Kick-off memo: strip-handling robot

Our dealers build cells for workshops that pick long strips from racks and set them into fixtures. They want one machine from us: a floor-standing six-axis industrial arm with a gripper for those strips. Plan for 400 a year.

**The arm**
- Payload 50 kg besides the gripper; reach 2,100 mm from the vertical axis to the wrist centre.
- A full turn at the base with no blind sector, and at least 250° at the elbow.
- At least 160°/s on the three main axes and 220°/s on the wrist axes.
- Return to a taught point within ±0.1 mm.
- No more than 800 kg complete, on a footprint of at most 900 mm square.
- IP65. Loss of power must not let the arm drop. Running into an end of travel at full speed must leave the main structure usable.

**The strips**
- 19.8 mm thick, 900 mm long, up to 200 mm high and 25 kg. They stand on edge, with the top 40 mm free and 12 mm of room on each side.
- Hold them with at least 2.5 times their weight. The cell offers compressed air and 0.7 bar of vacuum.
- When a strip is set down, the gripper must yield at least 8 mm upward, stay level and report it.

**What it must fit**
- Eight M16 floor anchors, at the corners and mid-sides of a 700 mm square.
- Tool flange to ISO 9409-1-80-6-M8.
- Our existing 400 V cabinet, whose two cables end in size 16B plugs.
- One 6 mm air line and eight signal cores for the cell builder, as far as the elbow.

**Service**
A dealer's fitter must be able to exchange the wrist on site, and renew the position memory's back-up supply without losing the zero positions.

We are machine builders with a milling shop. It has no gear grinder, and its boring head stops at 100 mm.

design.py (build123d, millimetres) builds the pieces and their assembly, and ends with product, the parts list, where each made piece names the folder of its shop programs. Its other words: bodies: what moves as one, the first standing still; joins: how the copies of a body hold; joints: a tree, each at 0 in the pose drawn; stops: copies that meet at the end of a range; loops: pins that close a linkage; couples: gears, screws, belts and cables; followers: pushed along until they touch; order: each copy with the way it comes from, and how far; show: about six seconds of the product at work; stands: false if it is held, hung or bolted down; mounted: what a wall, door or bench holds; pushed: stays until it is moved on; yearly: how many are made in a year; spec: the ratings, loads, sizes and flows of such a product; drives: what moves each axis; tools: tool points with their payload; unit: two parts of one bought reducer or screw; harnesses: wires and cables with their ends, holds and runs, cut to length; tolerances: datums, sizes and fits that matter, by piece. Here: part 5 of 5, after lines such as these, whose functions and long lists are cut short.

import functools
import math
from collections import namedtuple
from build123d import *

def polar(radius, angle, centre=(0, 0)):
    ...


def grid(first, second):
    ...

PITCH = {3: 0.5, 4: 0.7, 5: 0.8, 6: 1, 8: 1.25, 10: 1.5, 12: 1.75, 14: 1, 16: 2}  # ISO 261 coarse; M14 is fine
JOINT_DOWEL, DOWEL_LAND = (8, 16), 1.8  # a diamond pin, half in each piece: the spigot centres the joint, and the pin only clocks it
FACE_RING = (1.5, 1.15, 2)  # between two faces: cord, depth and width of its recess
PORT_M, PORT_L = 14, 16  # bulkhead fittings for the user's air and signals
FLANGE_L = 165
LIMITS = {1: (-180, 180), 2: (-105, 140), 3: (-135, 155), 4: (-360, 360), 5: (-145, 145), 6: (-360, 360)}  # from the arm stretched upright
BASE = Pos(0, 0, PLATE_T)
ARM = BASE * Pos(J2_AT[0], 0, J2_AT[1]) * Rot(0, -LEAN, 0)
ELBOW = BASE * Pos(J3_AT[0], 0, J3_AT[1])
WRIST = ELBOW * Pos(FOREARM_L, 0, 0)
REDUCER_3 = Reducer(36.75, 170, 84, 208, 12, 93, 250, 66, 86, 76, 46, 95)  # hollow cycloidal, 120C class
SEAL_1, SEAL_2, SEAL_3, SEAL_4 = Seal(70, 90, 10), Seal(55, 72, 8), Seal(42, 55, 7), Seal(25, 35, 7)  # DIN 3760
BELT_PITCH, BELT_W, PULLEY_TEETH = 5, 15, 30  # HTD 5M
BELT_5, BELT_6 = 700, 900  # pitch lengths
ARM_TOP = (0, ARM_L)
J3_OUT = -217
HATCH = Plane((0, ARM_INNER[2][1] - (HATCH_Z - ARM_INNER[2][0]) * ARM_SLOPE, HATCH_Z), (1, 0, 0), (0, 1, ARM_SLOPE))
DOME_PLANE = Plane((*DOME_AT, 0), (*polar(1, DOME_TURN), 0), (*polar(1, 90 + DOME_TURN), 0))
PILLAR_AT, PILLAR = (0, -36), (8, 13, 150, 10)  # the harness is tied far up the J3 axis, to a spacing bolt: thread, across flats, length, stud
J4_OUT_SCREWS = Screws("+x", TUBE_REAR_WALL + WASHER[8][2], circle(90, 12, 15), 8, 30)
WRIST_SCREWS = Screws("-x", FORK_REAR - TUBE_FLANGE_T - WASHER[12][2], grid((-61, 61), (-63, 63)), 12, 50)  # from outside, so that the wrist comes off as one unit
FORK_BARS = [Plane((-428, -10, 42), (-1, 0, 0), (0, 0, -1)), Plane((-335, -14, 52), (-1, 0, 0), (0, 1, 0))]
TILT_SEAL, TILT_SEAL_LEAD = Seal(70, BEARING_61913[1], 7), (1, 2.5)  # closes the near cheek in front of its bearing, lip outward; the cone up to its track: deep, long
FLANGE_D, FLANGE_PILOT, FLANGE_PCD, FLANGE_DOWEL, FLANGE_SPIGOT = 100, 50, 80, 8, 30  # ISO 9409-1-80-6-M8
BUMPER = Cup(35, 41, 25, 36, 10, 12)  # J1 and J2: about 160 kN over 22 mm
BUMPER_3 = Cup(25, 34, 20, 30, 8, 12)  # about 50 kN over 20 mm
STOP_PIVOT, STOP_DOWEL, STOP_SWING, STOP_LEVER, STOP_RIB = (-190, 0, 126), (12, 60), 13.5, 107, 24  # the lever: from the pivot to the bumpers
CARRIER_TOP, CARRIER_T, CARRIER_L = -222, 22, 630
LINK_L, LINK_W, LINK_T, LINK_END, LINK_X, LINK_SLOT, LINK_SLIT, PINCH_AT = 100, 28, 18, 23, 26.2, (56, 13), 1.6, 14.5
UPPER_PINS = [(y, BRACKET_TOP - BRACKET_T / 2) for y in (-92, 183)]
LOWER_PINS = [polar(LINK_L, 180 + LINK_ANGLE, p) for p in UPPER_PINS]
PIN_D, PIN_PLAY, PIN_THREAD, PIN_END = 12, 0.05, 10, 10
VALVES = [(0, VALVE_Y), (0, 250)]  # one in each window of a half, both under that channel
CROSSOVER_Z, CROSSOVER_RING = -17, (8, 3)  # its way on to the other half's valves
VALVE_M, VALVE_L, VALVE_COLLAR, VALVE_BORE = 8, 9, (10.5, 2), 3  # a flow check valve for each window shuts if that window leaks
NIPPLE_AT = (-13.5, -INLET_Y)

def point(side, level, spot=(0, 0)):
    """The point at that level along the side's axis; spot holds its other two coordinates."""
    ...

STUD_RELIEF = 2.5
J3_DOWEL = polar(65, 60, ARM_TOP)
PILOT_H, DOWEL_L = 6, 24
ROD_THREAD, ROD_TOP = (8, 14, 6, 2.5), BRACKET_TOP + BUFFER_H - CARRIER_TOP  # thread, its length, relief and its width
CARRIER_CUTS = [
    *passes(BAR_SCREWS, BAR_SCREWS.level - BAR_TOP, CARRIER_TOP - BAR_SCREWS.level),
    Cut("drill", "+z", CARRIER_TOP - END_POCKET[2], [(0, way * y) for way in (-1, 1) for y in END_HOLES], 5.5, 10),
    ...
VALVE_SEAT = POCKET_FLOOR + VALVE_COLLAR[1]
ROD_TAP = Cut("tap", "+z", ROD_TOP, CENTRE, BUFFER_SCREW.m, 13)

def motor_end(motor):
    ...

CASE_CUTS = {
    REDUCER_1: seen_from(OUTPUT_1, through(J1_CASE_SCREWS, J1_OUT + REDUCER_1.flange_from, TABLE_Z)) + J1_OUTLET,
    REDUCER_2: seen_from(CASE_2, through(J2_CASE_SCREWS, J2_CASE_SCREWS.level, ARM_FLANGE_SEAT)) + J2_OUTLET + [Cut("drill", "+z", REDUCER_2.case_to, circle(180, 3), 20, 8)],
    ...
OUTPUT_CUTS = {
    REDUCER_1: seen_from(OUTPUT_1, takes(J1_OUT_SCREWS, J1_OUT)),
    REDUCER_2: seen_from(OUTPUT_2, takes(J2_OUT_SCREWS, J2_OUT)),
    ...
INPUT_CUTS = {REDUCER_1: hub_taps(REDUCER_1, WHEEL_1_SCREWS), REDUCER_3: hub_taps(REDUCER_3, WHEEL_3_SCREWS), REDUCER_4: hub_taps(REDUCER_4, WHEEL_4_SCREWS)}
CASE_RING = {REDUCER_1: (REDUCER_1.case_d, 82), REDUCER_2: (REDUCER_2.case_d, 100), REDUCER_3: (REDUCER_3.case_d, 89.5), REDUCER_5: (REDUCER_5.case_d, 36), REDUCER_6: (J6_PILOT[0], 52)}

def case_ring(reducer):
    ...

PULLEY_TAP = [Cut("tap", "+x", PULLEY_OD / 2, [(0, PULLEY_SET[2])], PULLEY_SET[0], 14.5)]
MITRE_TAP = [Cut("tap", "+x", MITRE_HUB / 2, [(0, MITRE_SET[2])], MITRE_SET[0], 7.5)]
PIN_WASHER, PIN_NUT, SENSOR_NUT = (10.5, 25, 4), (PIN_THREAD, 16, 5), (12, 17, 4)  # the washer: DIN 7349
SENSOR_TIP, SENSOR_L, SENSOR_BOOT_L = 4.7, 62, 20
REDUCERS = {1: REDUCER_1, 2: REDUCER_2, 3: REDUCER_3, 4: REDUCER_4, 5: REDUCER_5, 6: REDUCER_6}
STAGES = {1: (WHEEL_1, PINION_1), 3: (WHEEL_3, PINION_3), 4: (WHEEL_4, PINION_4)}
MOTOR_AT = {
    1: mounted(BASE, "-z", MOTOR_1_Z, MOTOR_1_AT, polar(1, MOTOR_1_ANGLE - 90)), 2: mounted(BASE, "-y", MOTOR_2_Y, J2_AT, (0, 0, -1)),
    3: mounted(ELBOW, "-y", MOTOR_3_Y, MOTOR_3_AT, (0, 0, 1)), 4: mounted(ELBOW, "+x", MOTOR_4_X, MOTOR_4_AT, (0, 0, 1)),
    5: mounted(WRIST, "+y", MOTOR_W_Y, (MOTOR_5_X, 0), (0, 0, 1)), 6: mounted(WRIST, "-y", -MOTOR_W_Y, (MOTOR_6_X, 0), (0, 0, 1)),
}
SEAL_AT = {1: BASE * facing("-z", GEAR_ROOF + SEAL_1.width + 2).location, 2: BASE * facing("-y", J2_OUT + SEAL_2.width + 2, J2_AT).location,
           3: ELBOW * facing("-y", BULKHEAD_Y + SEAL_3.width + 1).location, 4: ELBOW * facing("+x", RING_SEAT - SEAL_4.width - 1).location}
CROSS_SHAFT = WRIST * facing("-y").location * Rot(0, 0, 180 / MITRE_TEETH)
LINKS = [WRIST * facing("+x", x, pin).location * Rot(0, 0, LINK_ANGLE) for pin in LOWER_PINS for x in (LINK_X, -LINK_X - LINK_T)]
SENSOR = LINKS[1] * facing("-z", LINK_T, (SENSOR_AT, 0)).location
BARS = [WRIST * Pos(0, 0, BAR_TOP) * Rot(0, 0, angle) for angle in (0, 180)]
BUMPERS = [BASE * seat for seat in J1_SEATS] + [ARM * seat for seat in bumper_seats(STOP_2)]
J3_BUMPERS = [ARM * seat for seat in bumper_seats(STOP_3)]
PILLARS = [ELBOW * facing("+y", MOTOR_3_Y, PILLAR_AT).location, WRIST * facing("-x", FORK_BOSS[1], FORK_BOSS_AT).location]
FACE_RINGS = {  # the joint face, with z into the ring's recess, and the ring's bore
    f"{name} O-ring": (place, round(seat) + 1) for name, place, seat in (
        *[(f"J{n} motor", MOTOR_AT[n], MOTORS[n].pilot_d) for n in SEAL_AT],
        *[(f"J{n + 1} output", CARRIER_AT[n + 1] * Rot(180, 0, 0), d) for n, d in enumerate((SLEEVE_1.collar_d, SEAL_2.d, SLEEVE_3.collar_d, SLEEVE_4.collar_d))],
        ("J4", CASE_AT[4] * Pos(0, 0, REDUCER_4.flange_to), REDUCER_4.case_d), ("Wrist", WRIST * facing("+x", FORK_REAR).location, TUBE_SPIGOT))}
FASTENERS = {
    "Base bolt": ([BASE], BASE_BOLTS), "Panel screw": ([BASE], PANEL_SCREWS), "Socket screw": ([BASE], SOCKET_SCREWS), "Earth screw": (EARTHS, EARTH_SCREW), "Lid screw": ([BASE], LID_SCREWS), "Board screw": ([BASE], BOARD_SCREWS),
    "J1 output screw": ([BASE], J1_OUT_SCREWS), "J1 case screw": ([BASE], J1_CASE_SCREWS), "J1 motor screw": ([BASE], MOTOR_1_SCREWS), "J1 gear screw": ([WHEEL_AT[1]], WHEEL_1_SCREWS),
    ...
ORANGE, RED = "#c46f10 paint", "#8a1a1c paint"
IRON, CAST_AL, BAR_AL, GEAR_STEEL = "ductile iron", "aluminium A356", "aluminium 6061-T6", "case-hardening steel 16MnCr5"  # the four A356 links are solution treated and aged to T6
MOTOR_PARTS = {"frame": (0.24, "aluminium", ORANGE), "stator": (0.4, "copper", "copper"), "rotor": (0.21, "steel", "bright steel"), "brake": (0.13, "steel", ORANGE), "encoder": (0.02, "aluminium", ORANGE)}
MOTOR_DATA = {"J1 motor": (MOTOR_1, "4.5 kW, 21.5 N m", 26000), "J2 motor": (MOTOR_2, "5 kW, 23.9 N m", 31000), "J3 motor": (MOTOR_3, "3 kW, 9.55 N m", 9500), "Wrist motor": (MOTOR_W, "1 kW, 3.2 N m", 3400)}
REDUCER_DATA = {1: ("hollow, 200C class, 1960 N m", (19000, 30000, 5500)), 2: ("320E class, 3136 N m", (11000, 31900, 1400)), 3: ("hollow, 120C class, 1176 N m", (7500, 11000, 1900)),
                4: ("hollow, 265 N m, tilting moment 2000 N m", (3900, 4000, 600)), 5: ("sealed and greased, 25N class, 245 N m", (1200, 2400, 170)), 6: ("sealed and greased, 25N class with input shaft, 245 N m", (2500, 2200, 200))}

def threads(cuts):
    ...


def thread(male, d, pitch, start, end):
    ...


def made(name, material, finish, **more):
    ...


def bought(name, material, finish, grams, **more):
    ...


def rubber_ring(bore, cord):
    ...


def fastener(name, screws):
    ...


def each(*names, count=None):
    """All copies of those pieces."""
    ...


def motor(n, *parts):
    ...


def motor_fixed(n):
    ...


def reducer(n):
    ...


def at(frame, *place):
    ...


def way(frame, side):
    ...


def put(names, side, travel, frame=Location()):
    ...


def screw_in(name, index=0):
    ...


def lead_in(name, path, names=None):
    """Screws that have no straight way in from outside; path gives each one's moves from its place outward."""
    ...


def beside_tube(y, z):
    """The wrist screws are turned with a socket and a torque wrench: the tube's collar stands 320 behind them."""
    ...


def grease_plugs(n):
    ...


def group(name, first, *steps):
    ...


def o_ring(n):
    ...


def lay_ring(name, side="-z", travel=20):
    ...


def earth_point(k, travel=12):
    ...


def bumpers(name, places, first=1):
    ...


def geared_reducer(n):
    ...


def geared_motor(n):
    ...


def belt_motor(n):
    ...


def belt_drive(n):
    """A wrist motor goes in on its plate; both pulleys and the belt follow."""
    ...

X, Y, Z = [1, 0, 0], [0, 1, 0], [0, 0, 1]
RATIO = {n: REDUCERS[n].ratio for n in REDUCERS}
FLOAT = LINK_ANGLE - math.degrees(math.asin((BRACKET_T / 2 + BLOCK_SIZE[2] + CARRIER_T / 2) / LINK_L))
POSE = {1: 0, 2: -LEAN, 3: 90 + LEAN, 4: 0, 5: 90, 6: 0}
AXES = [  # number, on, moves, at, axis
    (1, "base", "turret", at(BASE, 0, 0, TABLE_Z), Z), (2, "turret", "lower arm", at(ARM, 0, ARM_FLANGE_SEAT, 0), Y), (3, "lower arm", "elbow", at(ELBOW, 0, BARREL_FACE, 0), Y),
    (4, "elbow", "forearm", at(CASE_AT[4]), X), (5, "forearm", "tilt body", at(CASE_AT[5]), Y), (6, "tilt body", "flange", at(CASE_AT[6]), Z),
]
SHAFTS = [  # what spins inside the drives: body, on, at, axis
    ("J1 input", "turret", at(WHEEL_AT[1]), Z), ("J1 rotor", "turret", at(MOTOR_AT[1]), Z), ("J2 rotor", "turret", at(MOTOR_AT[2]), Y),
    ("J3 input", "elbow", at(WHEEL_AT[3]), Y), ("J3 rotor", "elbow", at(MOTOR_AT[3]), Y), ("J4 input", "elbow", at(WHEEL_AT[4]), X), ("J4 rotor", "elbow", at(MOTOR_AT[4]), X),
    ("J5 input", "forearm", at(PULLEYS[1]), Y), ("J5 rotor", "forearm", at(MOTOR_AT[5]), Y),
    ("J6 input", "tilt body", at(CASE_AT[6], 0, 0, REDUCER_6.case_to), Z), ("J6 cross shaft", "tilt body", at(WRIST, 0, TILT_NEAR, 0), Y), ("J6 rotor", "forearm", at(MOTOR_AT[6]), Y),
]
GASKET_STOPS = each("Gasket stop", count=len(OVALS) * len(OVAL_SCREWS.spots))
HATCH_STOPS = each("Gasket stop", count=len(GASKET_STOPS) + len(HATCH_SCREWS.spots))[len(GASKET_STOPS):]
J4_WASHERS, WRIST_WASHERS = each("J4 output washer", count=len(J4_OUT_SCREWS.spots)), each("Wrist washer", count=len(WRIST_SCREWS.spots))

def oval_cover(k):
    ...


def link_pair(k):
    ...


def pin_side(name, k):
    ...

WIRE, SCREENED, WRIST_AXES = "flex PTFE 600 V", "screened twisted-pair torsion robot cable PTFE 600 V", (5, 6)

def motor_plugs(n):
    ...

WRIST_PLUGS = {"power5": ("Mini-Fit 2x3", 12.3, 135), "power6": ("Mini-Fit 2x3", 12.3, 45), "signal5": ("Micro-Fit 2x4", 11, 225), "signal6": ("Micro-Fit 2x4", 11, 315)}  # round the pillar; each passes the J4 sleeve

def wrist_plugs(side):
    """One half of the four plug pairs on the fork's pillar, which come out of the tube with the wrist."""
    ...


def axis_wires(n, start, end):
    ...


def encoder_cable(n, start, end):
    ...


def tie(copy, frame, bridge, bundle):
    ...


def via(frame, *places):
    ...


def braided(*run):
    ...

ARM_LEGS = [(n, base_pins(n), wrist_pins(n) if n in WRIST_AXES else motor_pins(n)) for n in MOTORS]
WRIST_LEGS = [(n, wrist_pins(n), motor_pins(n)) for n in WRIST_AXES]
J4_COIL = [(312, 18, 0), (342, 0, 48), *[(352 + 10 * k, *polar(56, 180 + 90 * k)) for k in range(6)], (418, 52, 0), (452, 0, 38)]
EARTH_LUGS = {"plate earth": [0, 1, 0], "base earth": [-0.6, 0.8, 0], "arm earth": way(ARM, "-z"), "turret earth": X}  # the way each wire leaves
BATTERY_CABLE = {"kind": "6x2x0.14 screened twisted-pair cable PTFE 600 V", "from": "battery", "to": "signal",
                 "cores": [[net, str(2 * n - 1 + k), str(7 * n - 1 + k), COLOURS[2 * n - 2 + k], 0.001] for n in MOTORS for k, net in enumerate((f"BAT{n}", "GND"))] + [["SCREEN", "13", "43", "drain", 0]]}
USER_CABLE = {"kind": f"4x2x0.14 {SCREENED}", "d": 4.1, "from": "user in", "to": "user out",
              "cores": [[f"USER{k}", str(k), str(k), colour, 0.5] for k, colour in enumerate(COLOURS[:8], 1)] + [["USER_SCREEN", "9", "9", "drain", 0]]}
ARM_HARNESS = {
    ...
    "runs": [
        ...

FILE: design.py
        braided("dome", 270, *via(ELBOW, (4, 125, -20), (22, 143, -48), (28, 112, -74), (14, 55, -60)), "pillar foot", 165, *via(ELBOW, (8, -56, -42), (38, -56, -18), (60, -24, -4)), "neck",
                1045, *via(ELBOW, (170, 0, 0), (275, 0, 0), *J4_COIL), "coil"),
        *[["coil", 80 if "power" in name else 75, at(PILLARS[1], *polar(13, (angle + 270) / 2 + 180 * (angle < 90)), 115), name] for name, (_, _, angle) in WRIST_PLUGS.items()],
        ["dome", 315, *via(ELBOW, (-10, 132, -52), (-18, 95, -92), (-14, 0, -72), (-3, -40, -90)), "air out"], ["dome", 295, *via(ELBOW, (-4, 142, -55), (0, 100, -98), (3, 20, -82), (0, -12, -98)), "user out"],
    ],
    "wires": [["PE", "power.PE", "earth.1", f"4 mm2 {WIRE} green-yellow"], *[["PE", "earth.1", f"{name}.1", f"AWG14 {WIRE} green-yellow"] for name in EARTH_LUGS], *[wire for leg in ARM_LEGS for wire in axis_wires(*leg)]],
    "cables": [*[encoder_cable(*leg) for leg in ARM_LEGS], BATTERY_CABLE, USER_CABLE, {"kind": "PU hose 6x4", "d": 6, "from": "air in", "to": "air out"}],
}
WRIST_HARNESS = {
    "name": "Wrist harness", "after": "Tie pillar-2",
    "ends": {**wrist_plugs("-z"), **{name: end for n in WRIST_AXES for name, end in motor_plugs(n).items()}},
    "holds": {"wrist": tie("Wrist fork-1", WRIST, FORK_BARS[0], 9), "J5 leads": tie("Wrist fork-1", WRIST, FORK_BARS[1], 7)},
    "runs": [
        *[[name, 82 if "power" in name else 74, at(PILLARS[1], *polar(17, (angle + 285) / 2 + 180 * (angle < 90)), 22), "wrist"] for name, (_, _, angle) in WRIST_PLUGS.items()],
        ["wrist", 100, at(WRIST, -405, 30, 58), "motor6"], ["wrist", 130, *via(WRIST, (-410, 8, 54), (-375, 36, 64)), "encoder6"],
        ["wrist", 100, at(WRIST, -405, -2, 52), "J5 leads"], ["J5 leads", 115, at(WRIST, -285, -30, 64), "motor5"], ["J5 leads", 100, at(WRIST, -305, -36, 66), "encoder5"],
    ],
    "wires": [wire for leg in WRIST_LEGS for wire in axis_wires(*leg)],
    "cables": [encoder_cable(*leg) for leg in WRIST_LEGS],
}
SENSOR_NAME = "inductive proximity sensor M12, flush, 4 mm on all metals, 24 V"  # the aluminium stop block passes 2 mm from it
SENSOR_END = SENSOR_L - SENSOR_TIP + SENSOR_BOOT_L
SENSOR_LEAD = {
    "name": "Sensor lead",
    "ends": {"sensor": {"on": "Sensor boot-1", "by": "lead", "at": at(SENSOR, 0, 0, SENSOR_END), "out": way(SENSOR, "+z")},
             "cell": {"by": "open", "body": "near links", "at": at(SENSOR, 0, 0, SENSOR_END + 20), "out": way(SENSOR, "-z")}},
    "runs": [["sensor", 20, "cell"]],
    "cables": [{"kind": "3x0.25 cable", "from": "sensor", "to": "cell", "cores": [["+24V", "1", "1", "brown", 0.015], ["0V", "3", "3", "blue", 0.015], ["FLOAT", "4", "4", "black", 0.01]]}],
}

product = {
    "name": "Six-axis industrial arm, 50 kg, with floating bar gripper",
    "yearly": 400,
    "pieces": {
        **made("Floor plate", "mild steel S235", "#b4b4b2 paint"), **made("Base", IRON, ORANGE), **made("Turret", IRON, ORANGE), **made("Lower arm", IRON, ORANGE),
        **{k: v for name in ("Battery lid", "Cable housing", "Curved cover", "Elbow housing", "Elbow dome", "Forearm tube", "Wrist fork", "Oval cover", "Tilt body") for k, v in made(name, CAST_AL, ORANGE).items()},
        **made("Connector plate", "mild steel S235", ORANGE), **made("Elbow cap", "aluminium 5052-H32", ORANGE), **made("Gear ring", BAR_AL, ORANGE),
        **made("Motor plate", "mild steel S235", "zinc steel"), **made("Battery board", "FR4", "green"),
        **made("Oval gasket", "foam", "black rubber"), **made("Suction pad", "foam", "black rubber"),  # closed-cell nitrile sponge
        **{k: v for n in STAGES for part, material in (("centre gear", GEAR_STEEL), ("pinion", GEAR_STEEL), ("cable sleeve", "steel C45")) for k, v in made(f"J{n} {part}", material, "bright steel").items()},
        **made("Trunnion", "steel C45", "bright steel"), **made("Cross shaft", "alloy steel 42CrMo4", "bright steel"), **made("Tool flange", "steel C45", "blackened steel"),
        **{k: v for name in ("Tool adapter", "Tool bracket", "Link", "Bar carrier", "Stop block", "Buffer cap") for k, v in made(name, BAR_AL, "aluminium").items()},
        **made("Bar carrier", BAR_AL, "aluminium", threads=threads(CARRIER_CUTS)), **made("Suction bar", BAR_AL, RED), **made("Link pin", "stainless steel 303", "stainless steel"),
        **made("Buffer rod", "stainless steel 303", "stainless steel", threads=[thread(True, ROD_THREAD[0], PITCH[ROD_THREAD[0]], -ROD_THREAD[3], -ROD_THREAD[1]), *threads([ROD_TAP])]),
        **made("Arm hatch", "aluminium 5052-H32", ORANGE), **made("Hatch gasket", "foam", "black rubber"), **made("J1 stop pin", "alloy steel 42CrMo4", "blackened steel"), **made("Harness tray", "aluminium 5052-H32", ORANGE),
        **{k: v for name, cup in (("Bumper", BUMPER), ("J3 bumper", BUMPER_3)) for k, v in made(name, "mild steel S235", ORANGE, threads=[thread(True, cup.m, PITCH[cup.m], -STUD_RELIEF, -cup.stud)]).items()},
        **{k: v for n in (1, 3) for k, v in made(f"J{n} pinion washer", "alloy steel 42CrMo4", "bright steel").items()},
        **{f"{name} {part}": bought(f"AC servo motor 400 V, {rating}, 4500 rpm at most, {size.size} flange, shaft {size.shaft_d} with lip seal, 24 V spring brake and absolute encoder", material, finish, round(share * grams),
                                    threads=threads(motor_end(size) * (part == "rotor")))
           for name, (size, rating, grams) in MOTOR_DATA.items() for part, (share, material, finish) in MOTOR_PARTS.items()},
        **{f"J{n} reducer {part}": bought(f"cycloidal reducer with {'a crossed-roller main bearing' if n == 4 else 'angular contact main bearings'}, {rating}, {RATIO[n]} to 1", "alloy steel", finish, weight, threads=threads(cuts.get(REDUCERS[n], [])))
           for n, (rating, grams) in REDUCER_DATA.items() for part, finish, weight, cuts in zip(("case", "carrier", "input"), (ORANGE, "grey steel", "bright steel"), grams, (CASE_CUTS, OUTPUT_CUTS, INPUT_CUTS))},
        **{f"J{n} O-ring": rubber_ring(*case_ring(r)) for n, r in REDUCERS.items() if r in CASE_RING}, **{name: rubber_ring(bore, FACE_RING[0]) for name, (_, bore) in FACE_RINGS.items()},
        **{name: bought("O-ring NBR 70, 160 bore, 2 cord", "rubber NBR", "black rubber", 2) for name in ("Inlet O-ring", "Neck O-ring")}, "Crossover O-ring": rubber_ring(*CROSSOVER_RING),
        **{f"J{n + 1} lip seal": bought(f"radial shaft seal DIN 3760 {s.shaft} x {s.d} x {s.width}", "rubber FKM", "black rubber", s.d * s.width // 22) for n, s in enumerate((SEAL_1, SEAL_2, SEAL_3, SEAL_4, TILT_SEAL))},
        "J4 pinion washer": bought("hardened washer DIN 6340 M6", "steel", "blackened steel", 5),
        "Pulley": bought("timing pulley HTD 5M, 30 teeth, 15 mm belt, bore 14, keyway", "aluminium 6061", "aluminium", 95, threads=threads(PULLEY_TAP)),
        **{f"J{n} belt": bought(f"timing belt round-tooth 5 mm, 15 wide, endless, {length} long, {length // BELT_PITCH} teeth", "rubber", "black rubber", length // 20, flexible=True) for n, length in ((5, BELT_5), (6, BELT_6))},

        "Mitre gear": bought("bevel gear module 1.5, 25 teeth, 1 to 1, hardened, bore 12 with keyway", "alloy steel", "bright steel", 95, threads=threads(MITRE_TAP)),
        **{f"Tilt bearing {ring}": bought("ball bearing 61913-2RS 65 x 90 x 13", "bearing steel", "bright steel", grams) for ring, grams in (("inner", 75), ("outer", 135))},
        "Shaft bearing inner": bought("ball bearing 6002-2RS C3 15 x 32 x 9", "bearing steel", "bright steel", 10), "Shaft bearing outer": bought("ball bearing 6002-2RS C3 15 x 32 x 9", "bearing steel", "bright steel", 20),
        "Trunnion circlip": bought("external circlip DIN 471 65 x 2.5", "spring steel", "black steel", 18, flexible=True), "Shaft circlip": bought("external circlip DIN 471 15 x 1", "spring steel", "black steel", 1, flexible=True),
        "Mitre key": bought("parallel key DIN 6885 A 4 x 4 x 14", "steel", "bright steel", 2), "Pulley key": bought("parallel key DIN 6885 A 5 x 5 x 20", "steel", "bright steel", 4),
        "Cabinet socket": bought("heavy-duty bulkhead socket, size 16B, with gasket and crimp insert: 40 + PE, 500 V 16 A, for power, or 72 + PE for signals", "aluminium", "grey paint", 260), "Grommet": bought("slit rubber entry for four conduits, 50 mm, for a 14 mm wall", "rubber NBR", "black rubber", 45),
        **{name: bought(text, "brass", "nickel", 28, threads=[thread(True, PORT_M, PITCH[PORT_M], 0, -PORT_L)])
           for name, text in (("Air union", "push-in bulkhead union M14 x 1 with sealing collar, for 6 mm hose"), ("User socket", "M12 panel socket, 12 poles, screened, M14 x 1 with sealing collar"))},
        "Check valve": bought("vacuum flow check valve, screw-in cartridge M8, open to blow-off", "brass", "nickel", 4, threads=[thread(True, VALVE_M, PITCH[VALVE_M], 0, -VALVE_L)]),
        "Tie pillar": bought("hexagon spacing bolt M8 x 150, 13 across flats", "steel", "zinc steel", 175, threads=[thread(True, PILLAR[0], PITCH[PILLAR[0]], 0, -PILLAR[3])]),
        "J2 V-ring seal": bought("V-ring seal V-120L, stretched on from its free bore of 108", "rubber NBR", "black rubber", 16),
        "Joint dowel": bought("diamond dowel pin {} x {}, hardened and ground, shank p6, head e7".format(*JOINT_DOWEL), "steel", "bright steel", 5),
        "Stop dowel": {"bought": "ISO2338 {}x{}".format(*STOP_DOWEL)}, "Shaft spacer": bought("spacer sleeve 15.2 x 19 x 15", "steel", "bright steel", 12),
        "J4 output washer": {"bought": f"ISO7089 M{J4_OUT_SCREWS.m}", "finish": "blackened steel"}, "Wrist washer": {"bought": f"ISO7089 M{WRIST_SCREWS.m}", "finish": ORANGE},
        "Earth lock washer": bought("serrated lock washer DIN 6798 A 4.3", "spring steel", "zinc steel", 0.2), "Gasket stop": bought("spacer ring 4.3 x 8 x 2", "stainless steel", "stainless steel", 0.6),
        "Board spacer": bought("spacer sleeve 3.2 x 6 x 6", "PA6", "white plastic", 0.2), "Tool dowel": {"bought": f"ISO2338 {FLANGE_DOWEL}x{DOWEL_L}"},
        "Bush": bought("flanged composite bush 12 x 14 x 12", "bronze", "bronze", 5), "Pin washer": bought("thick washer DIN 7349 10.5 x 25 x 4", "steel", "blackened steel", 13), "Pin nut": {"bought": f"ISO4035 M{PIN_THREAD}"},
        "Buffer": bought("polyurethane buffer 40 x 12.5 x 31, 90 Shore A", "TPU", "#a0a028 plastic", 42),
        "Vacuum nipple": bought("hose nipple M5 with sealing collar, for 8 mm hose", "steel", "blackened steel", 8, threads=[thread(True, 5, PITCH[5], 0, -5)]),
        "Float sensor": bought(SENSOR_NAME, "brass", "#e6e2b4 paint", 35, threads=[thread(True, SENSOR_NUT[0], 1, -SENSOR_TIP, LINK_T)]),
        "Sensor boot": bought(SENSOR_NAME, "PVC", "#3a2418 plastic", 3),
        "Sensor nut": bought("sensor nut M12 x 1", "brass", "nickel", 4, threads=[thread(False, SENSOR_NUT[0], 1, 0, SENSOR_NUT[2])]),
        **{name: fastener(name, screws) for name, (_, screws) in FASTENERS.items()},
    },
    "bodies": {
        "base": each("Floor plate", "Base"), "stop pin": each("J1 stop pin"),
        "turret": each("Turret", "Grommet", "Cable housing", "Curved cover", "Housing screw", "Housing long screw", "Curved cover screw", "J1 reducer case", "J1 case screw", "J1 O-ring", "J1 lip seal", "J1 grease plug",
                       "J2 reducer carrier", "J2 output screw", "J2 lip seal", "J1 motor O-ring", "J2 motor O-ring", "J2 output O-ring", "J2 V-ring seal") + motor_fixed(1) + motor_fixed(2) + ["Earth screw-4", "Earth lock washer-4"],
        "lower arm": each("Lower arm", "Elbow cap", "Cap screw", "J2 reducer case", "J2 case screw", "J2 O-ring", "J2 grease plug", "J3 reducer carrier", "J3 output screw", "J3 cable sleeve",
                          "J3 output O-ring", "Arm hatch", "Hatch gasket", "Hatch screw") + HATCH_STOPS + each("J3 bumper", count=2) + ["Bumper-3", "Bumper-4", "Earth screw-3", "Earth lock washer-3", "J3 grease plug-2", "Joint dowel-1"],
        "elbow": each("Elbow housing", "Elbow dome", "Dome screw", "Gear ring", "J3 reducer case", "J3 case screw", "J3 O-ring", "J3 lip seal", "Tie pillar", "J4 reducer case", "J4 case screw", "J4 lip seal",
                      "J3 motor O-ring", "J4 motor O-ring", "J4 O-ring", "Neck O-ring", "J4 grease plug") + ["J3 grease plug-1", "Air union-2", "User socket-2"] + motor_fixed(3) + motor_fixed(4),
        "forearm": each("Forearm tube", "Wrist fork", "Wrist screw", "J4 reducer carrier", "J4 output screw", "J4 cable sleeve", "J5 reducer case", "J5 case screw", "J5 O-ring", "J5 lip seal", "Tilt bearing outer", "J5 belt", "J6 belt",
                        "J5 plate screw", "J6 plate screw", "Oval cover screw", "J4 output O-ring", "Wrist O-ring") + GASKET_STOPS + each("Oval cover", "Oval gasket", "Motor plate", count=2) + motor_fixed(5) + motor_fixed(6)
                   + J4_WASHERS + WRIST_WASHERS + ["Joint dowel-2", "Joint dowel-3", "Tie pillar-2"],
        "tilt body": each("Tilt body", "J5 reducer carrier", "J5 output screw", "Trunnion", "Trunnion screw", "Trunnion circlip", "Tilt bearing inner", "J6 reducer case", "J6 case screw", "J6 O-ring", "J6 grease plug") + each("Shaft bearing outer", count=2)
                     + ["Joint dowel-4"],
        "flange": each("Tool flange", "J6 reducer carrier", "J6 output screw", "Tool adapter", "Tool dowel", "Tool bracket", "Tool screw") + ["Bush-1", "Bush-2", "Bush-5", "Bush-6"],
        **{f"J{n} input": each(f"J{n} reducer input", f"J{n} centre gear", f"J{n} gear screw") for n in STAGES},
        **{f"J{n} rotor": motor(n, "rotor") + each(f"J{n} pinion", f"J{n} pinion washer", f"J{n} pinion screw") for n in STAGES},
        "J2 rotor": motor(2, "rotor") + each("J2 reducer input", "J2 input screw"),
        "J5 rotor": motor(5, "rotor") + ["Pulley-1", "Pulley set screw-1"], "J5 input": ["J5 reducer input-1", "Pulley-2", "Pulley set screw-2"],
        "J6 rotor": motor(6, "rotor") + ["Pulley-3", "Pulley set screw-3"], "J6 input": ["J6 reducer input-1", "Mitre gear-2", "Mitre set screw-2"],
        "J6 cross shaft": each("Cross shaft", "Shaft spacer", "Shaft circlip", "Mitre key", "Pulley key") + each("Shaft bearing inner", count=2) + ["Mitre gear-1", "Mitre set screw-1", "Pulley-4", "Pulley set screw-4"],
        "near links": link_pair(0) + each("Float sensor", "Sensor nut", "Sensor boot"), "far links": link_pair(1),
        "bar": each("Bar carrier", "Bar screw", "Stop block", "Block screw", "Buffer rod", "Buffer", "Buffer cap", "Buffer screw", "Vacuum nipple", "Crossover O-ring")
               + each("Suction bar", "Suction pad", "Inlet O-ring", count=2) + each("Check valve", count=4) + ["Bush-3", "Bush-4", "Bush-7", "Bush-8"],
    },
    "joins": [
        ["Suction pad-1", "Suction bar-1", "glue"], ["Suction pad-2", "Suction bar-2", "glue"],  # self-adhesive
        ["J1 cable sleeve-1", "Base-1", "press"], ["J3 cable sleeve-1", "Lower arm-1", "press"], ["J4 cable sleeve-1", "Forearm tube-1", "press"],
        *[[f"J{n} lip seal-1", "Turret-1" if n < 3 else "Elbow housing-1", "press"] for n in SEAL_AT], ["J5 lip seal-1", "Wrist fork-1", "press"],
        ["Tilt bearing inner-1", "Trunnion-1", "press"], *[[f"Shaft bearing inner-{k}", "Cross shaft-1", "press"] for k in (1, 2)],
        ["Grommet-1", "Turret-1", "press"], ["Stop dowel-1", "Base-1", "press"], ["Joint dowel-1", "Lower arm-1", "press"], ["Joint dowel-2", "Forearm tube-1", "press"], ["Joint dowel-3", "Forearm tube-1", "press"],
        ["Joint dowel-4", "Tilt body-1", "press"], ["Tool dowel-1", "Tool flange-1", "press"], *[[f"Bush-{k + 1}", "Bar carrier-1" if k // 2 % 2 else "Tool bracket-1", "press"] for k in range(8)],
        *[[f"Link-{k + a}", f"Link pin-{k + b}", "clamp"] for k in (1, 3) for a, b in grid((0, 1), (0, 1))],
    ],
    "joints": [
        *[{"name": f"J{n}", "type": "hinge", "on": on, "moves": moves, "at": place, "axis": axis, "range": [limit - POSE[n] for limit in LIMITS[n]]} for n, on, moves, place, axis in AXES],
        {"name": "stop pin", "type": "hinge", "on": "base", "moves": "stop pin", "at": at(BASE, *STOP_PIVOT), "axis": [-1, 0, 0], "range": [0, 2 * STOP_SWING]},
        *[{"name": name, "type": "hinge", "on": on, "moves": name, "at": place, "axis": axis} for name, on, place, axis in SHAFTS],
        {"name": "float", "type": "hinge", "on": "flange", "moves": "near links", "at": at(WRIST, 0, *UPPER_PINS[0]), "axis": [-1, 0, 0], "range": [0, FLOAT]},
        {"name": "far links", "type": "hinge", "on": "flange", "moves": "far links", "at": at(WRIST, 0, *UPPER_PINS[1]), "axis": X},
        {"name": "bar", "type": "hinge", "on": "near links", "moves": "bar", "at": at(WRIST, 0, *LOWER_PINS[0]), "axis": X},
    ],
    "loops": [{"between": ["bar", "far links"], "at": at(WRIST, 0, *LOWER_PINS[1]), "axis": X}],
    "stops": [{"joint": "float", "at": 0, "between": ["Buffer-1", "Tool bracket-1"]}, {"joint": "float", "at": FLOAT, "between": ["Stop block-1", "Tool bracket-1"]},
              *[{"joint": "stop pin", "at": angle, "between": ["J1 stop pin-1", f"Bumper-{k}"]} for k, angle in ((1, 0), (2, 2 * STOP_SWING))]],
    "followers": [{"joint": "stop pin", "between": ["J1 stop pin-1", "Turret-1"], "pushed": True}],
    "couples": [
        *[{"follows": "J2 rotor" if n == 2 else f"J{n} input", "drive": f"J{n}", "ratio": -RATIO[n] if n < 4 else RATIO[n], "between": [f"J{n} reducer input-1", f"J{n} reducer {'case' if n == 2 else 'carrier'}-1"], "unit": True} for n in REDUCERS],
        *[{"follows": f"J{n} rotor", "drive": f"J{n} input", "ratio": -wheel.teeth / pinion.teeth, "between": [f"J{n} pinion-1", f"J{n} centre gear-1"]} for n, (wheel, pinion) in STAGES.items()],
        {"follows": "J5 rotor", "drive": "J5 input", "between": ["Pulley-1", "Pulley-2"], "belt": "J5 belt-1"},
        {"follows": "J6 cross shaft", "drive": "J6 input", "ratio": -1, "between": ["Mitre gear-1", "Mitre gear-2"]},
        {"follows": "J6 rotor", "drive": "J6 cross shaft", "between": ["Pulley-3", "Pulley-4"], "belt": "J6 belt-1"},
    ],
    # Rated: the motor's torque through its gearing at 85%, or the reducer's rating if that is less. Peak: the reducer's limit.
    "drives": [{"joint": f"J{n}", "by": motor(n, "stator", "rotor"), "rated": rated, "peak": peak, "speed": speed, "brake": True, **({"with": "J5"} if n == 6 else {})}
               for n, rated, peak, speed in ((1, 1960, 4900, 180), (2, 2840, 7800, 180), (3, 1160, 2900, 185), (4, 245, 660, 260), (5, 220, 610, 260), (6, 170, 500, 360))],
    "tools": [{"on": "Tool flange-1", "at": at(WRIST, 0, 0, -FLANGE_L), "payload_kg": 50}],
    "harnesses": [ARM_HARNESS, WRIST_HARNESS, SENSOR_LEAD],
    "order": [
        {"put": ["Base-1"]}, *bumpers("Bumper", BUMPERS[:2]), put("J1 stop pin-1", "+z", 140), put("Stop dowel-1", "-x", 180), put("J1 cable sleeve-1", "+z", 30), lay_ring("J1 output", travel=170), *earth_point(1), geared_reducer(1),
        group("turret", ["Turret-1"], put("J1 lip seal-1", "-z", 90), put("@J1 reducer", "-z", 80), put(each("J1 case screw"), "-z", 100), *grease_plugs(1), put("J2 lip seal-1", "-y", 30), lay_ring("J2 output"), put("Grommet-1", "+y", 30),
              *earth_point(3, 110)),
        put("@turret", "+z", 180), screw_in("J1 output screw"),
        geared_reducer(2), group("lower arm", ["Lower arm-1"], put("@J2 reducer", "+y", 120), screw_in("J2 case screw"), *grease_plugs(2), put("J3 cable sleeve-1", "+y", 100), put("Joint dowel-1", "+y", 20),
                                 lay_ring("J3 output", travel=140), *earth_point(2), *bumpers("Bumper", BUMPERS[2:], 3), *bumpers("J3 bumper", J3_BUMPERS)),
        put("@lower arm", "-y", 60), screw_in("J2 output screw"),
        group("J2 motor", motor(2), lay_ring("J2 motor", "+z", 90), put("J2 reducer input-1", "+z", 90, MOTOR_AT[2]), put(each("J2 input screw"), "+z", 110, MOTOR_AT[2])), put("@J2 motor", "+y", 240), screw_in("J2 motor screw"),
        group("cable housing", ["Cable housing-1"], put("J2 V-ring seal-1", "+y", 15)), put("@cable housing", "-y", 80), screw_in("Housing screw"), screw_in("Housing long screw"),
        geared_motor(1), put("@J1 motor", "+z", 100), screw_in("J1 motor screw"),
        geared_reducer(3), geared_reducer(4), geared_motor(3), geared_motor(4), group("gear ring", ["Gear ring-1"], put("Neck O-ring-1", "-x", 10)),
        group("elbow", ["Elbow housing-1"], put("J3 lip seal-1", "-y", 50), put("J4 lip seal-1", "+x", 20), put("@J3 reducer", "-y", 40), screw_in("J3 case screw"), *grease_plugs(3),
              {"put": ["@J4 motor"], "path": [[-100, 0, 0], [0, 150, 0]]}, *lead_in("J4 motor screw", lambda y, z: [[-170, 0, 0], [0, 200, 0]]),
              put("@gear ring", "+x", 30), lay_ring("J4"), put("@J4 reducer", "+x", 40), screw_in("J4 case screw"), *grease_plugs(4),
              {"put": ["@J3 motor"], "path": [[0, 60, 0], [20, 0, 0], [0, 200, 0]]}, screw_in("J3 motor screw"), put("Tie pillar-1", "+y", 200), put(["Air union-2", "User socket-2"], "-z", 25)),
        put("@elbow", "+y", 150), screw_in("J3 output screw"),
        group("forearm tube", ["Forearm tube-1"], put("J4 cable sleeve-1", "-x", 40), put("Joint dowel-2", "-x", 30), put("Joint dowel-3", "+x", 20), lay_ring("J4 output", travel=100)),
        put("@forearm tube", "+x", 110), put(J4_WASHERS, "+x", 350), screw_in("J4 output screw"),
        group("cross shaft", ["Cross shaft-1"], put(["Shaft bearing inner-1", "Shaft bearing outer-1"], "-y", 70), put("Shaft spacer-1", "-y", 60),
              put("Mitre key-1", "+x", 10, CROSS_SHAFT), put("Mitre gear-1", "+y", 30), screw_in("Mitre set screw", 0)),
        group("trunnion", ["Trunnion-1"], put(["Tilt bearing inner-1", "Tilt bearing outer-1"], "-y", 30), put("Trunnion circlip-1", "-y", 20),
              put("@cross shaft", "+y", 80), put(["Shaft bearing inner-2", "Shaft bearing outer-2"], "-y", 50), put("Shaft circlip-1", "-y", 40), put("Pulley key-1", "+x", 10, CROSS_SHAFT)),
        group("J6 reducer", reducer(6), o_ring(6), put("Mitre gear-2", "+z", 30), screw_in("Mitre set screw", 1)), geared_reducer(5), *[belt_motor(n) for n in WRIST_AXES],
        group("tilt body", ["Tilt body-1"], *grease_plugs(6), put("Joint dowel-4", "+y", 45)),
        group("wrist", ["Wrist fork-1"], put("J5 lip seal-1", "+y", 150), put("Tie pillar-2", "-x", 35), put("@tilt body", "+x", 170), put("@J5 reducer", "+y", 80), screw_in("J5 case screw"), screw_in("J5 output screw"),
              put("@trunnion", "-y", 90), screw_in("Trunnion screw"), put("@J6 reducer", "-z", 110), screw_in("J6 case screw"), put("Tool flange-1", "-z", 20), screw_in("J6 output screw"),
              *belt_drive(5), *belt_drive(6), *oval_cover(0), *oval_cover(1)),
        lay_ring("Wrist", "+z"), put("@wrist", "+x", 160), *lead_in("Wrist screw", beside_tube, WRIST_WASHERS), *lead_in("Wrist screw", beside_tube),
        put(each("Board spacer", count=4), "+z", 20), put("Battery board-1", "+z", 20), screw_in("Board screw"),
        group("panel", ["Connector plate-1"], *earth_point(0), put(["Air union-1", "User socket-1"], "-x", 25)), put("@panel", "-x", 30), screw_in("Panel screw"), put(each("Cabinet socket", count=2), "-x", 30), screw_in("Socket screw"),
        put("Battery lid-1", "+z", 32), screw_in("Lid screw"), put("Curved cover-1", "-y", 40), screw_in("Curved cover screw"), put("Elbow cap-1", "-y", 20), screw_in("Cap screw"),
        *[put(names, "+z", 20, ARM * HATCH.location) for names in ("Hatch gasket-1", HATCH_STOPS, "Arm hatch-1")], screw_in("Hatch screw"),
        put("Elbow dome-1", "+z", 130, DOME_PLANE.location), screw_in("Dome screw"),
        put("Harness tray-1", "-z", 20), screw_in("Tray screw"),
        put("Floor plate-1", "-z", 50), *lead_in("Base bolt", lambda x, y: [[0, 0, 60], [0, y, 0]] if abs(y) > abs(x) else [[0, 0, 60], [x / 8, y / 4, 0], [0, y, 0]]),
        put("Tool dowel-1", "-z", 20), put("Tool adapter-1", "-z", 70),
        group("bracket", ["Tool bracket-1"], put(["Bush-1", "Bush-5"], "+x", 20), put(["Bush-2", "Bush-6"], "-x", 20)), put("@bracket", "-z", 30), screw_in("Tool screw"),
        group("bar", ["Bar carrier-1"], put(["Bush-3", "Bush-7"], "+x", 20), put(["Bush-4", "Bush-8"], "-x", 20), put(each("Inlet O-ring", count=2), "-z", 20),
              put("Suction bar-1", "-z", 20), put("Crossover O-ring-1", "-y", 20), {"put": ["Suction bar-2"], "path": [[0, -2, -2], [0, 0, -80]]}, screw_in("Bar screw"), put(each("Check valve", count=4) + each("Suction pad", count=2), "-z", 50),
              put("Stop block-1", "+z", 20), screw_in("Block screw"), put(["Buffer rod-1", "Vacuum nipple-1"], "+z", 20)),
        put("@bar", "-z", 70), put(each("Link pin", count=4), "+x", 90),
        group("sensor link", ["Link-2"], put(each("Float sensor", "Sensor boot"), "-x", 30), put("Sensor nut-1", "+x", 10)),
        put(["Link-1", "Link-3"], "+x", 40), put("@sensor link", "-x", 40), put("Link-4", "-x", 40),
        *[put(pin_side(name, k), side, 15) for name in ("Pin washer", "Pin nut") for k, side in enumerate(("+x", "-x"))],
        *[{"put": each("Pinch screw")[2 * k:2 * k + 2], "path": [way(link, "+y") * 28, [(-1) ** k * 100, 0, 0]]} for k, link in enumerate(LINKS)],
        put("Buffer-1", "+z", 40), put("Buffer cap-1", "+z", 10), screw_in("Buffer screw"),
    ],
    "show": [
        {"move": {"J1": -50, "J2": 55, "J3": -15, "J5": -40, "J6": 50}, "seconds": 1.5},
        {"move": {"float": FLOAT}, "seconds": 0.4},
        {"move": {"J2": 10, "J3": -25, "J5": 15, "float": 0}, "seconds": 2.5},
        {"move": {"J1": 60, "J2": 35, "J3": -35, "J5": 0, "J6": 0}, "seconds": 4.5},
        {"move": {"J4": 25}, "seconds": 1},
        {"move": {"J1": 0, "J2": 0, "J3": 0, "J4": 0, "J5": 0, "J6": 0}, "seconds": 1.5},
    ],
    "tolerances": {"Lower arm": {"datums": [list(point("+y", J3_OUT, polar(REDUCER_3.out_d / 2 - 5, 0, ARM_TOP))), list(point("+y", J3_OUT + 5, polar(REDUCER_3.out_d / 2, 0, ARM_TOP)))],  # the J3 seat and its pin hole are cut in one set-up
                                 "features": [{"at": list(point("+y", level, spot)), "d": d, "size": "H7", "position": zone}
                                              for level, spot, d, zone in ((J3_OUT + 5, ARM_TOP, REDUCER_3.out_d, 0.05), (J3_OUT - 5, J3_DOWEL, JOINT_DOWEL[0], 0.04))]}},
    "stands": False, "mounted": ["Floor plate-1"],
    "spec": {"grams": 555000 + 150000 + 12000, "volts": 400, "mates": [["Tool flange-1", f"PCD {FLANGE_PCD}"]],
             "flows": [{"of": "air", "bar": 0.8, "in": at(bar, *spot, VALVE_SEAT), "out": at(WRIST, *NIPPLE_AT, CARRIER_TOP + 22), "bore": 2.5} for bar in BARS for spot in VALVES]},  # the vacuum, from each window to the nipple
}
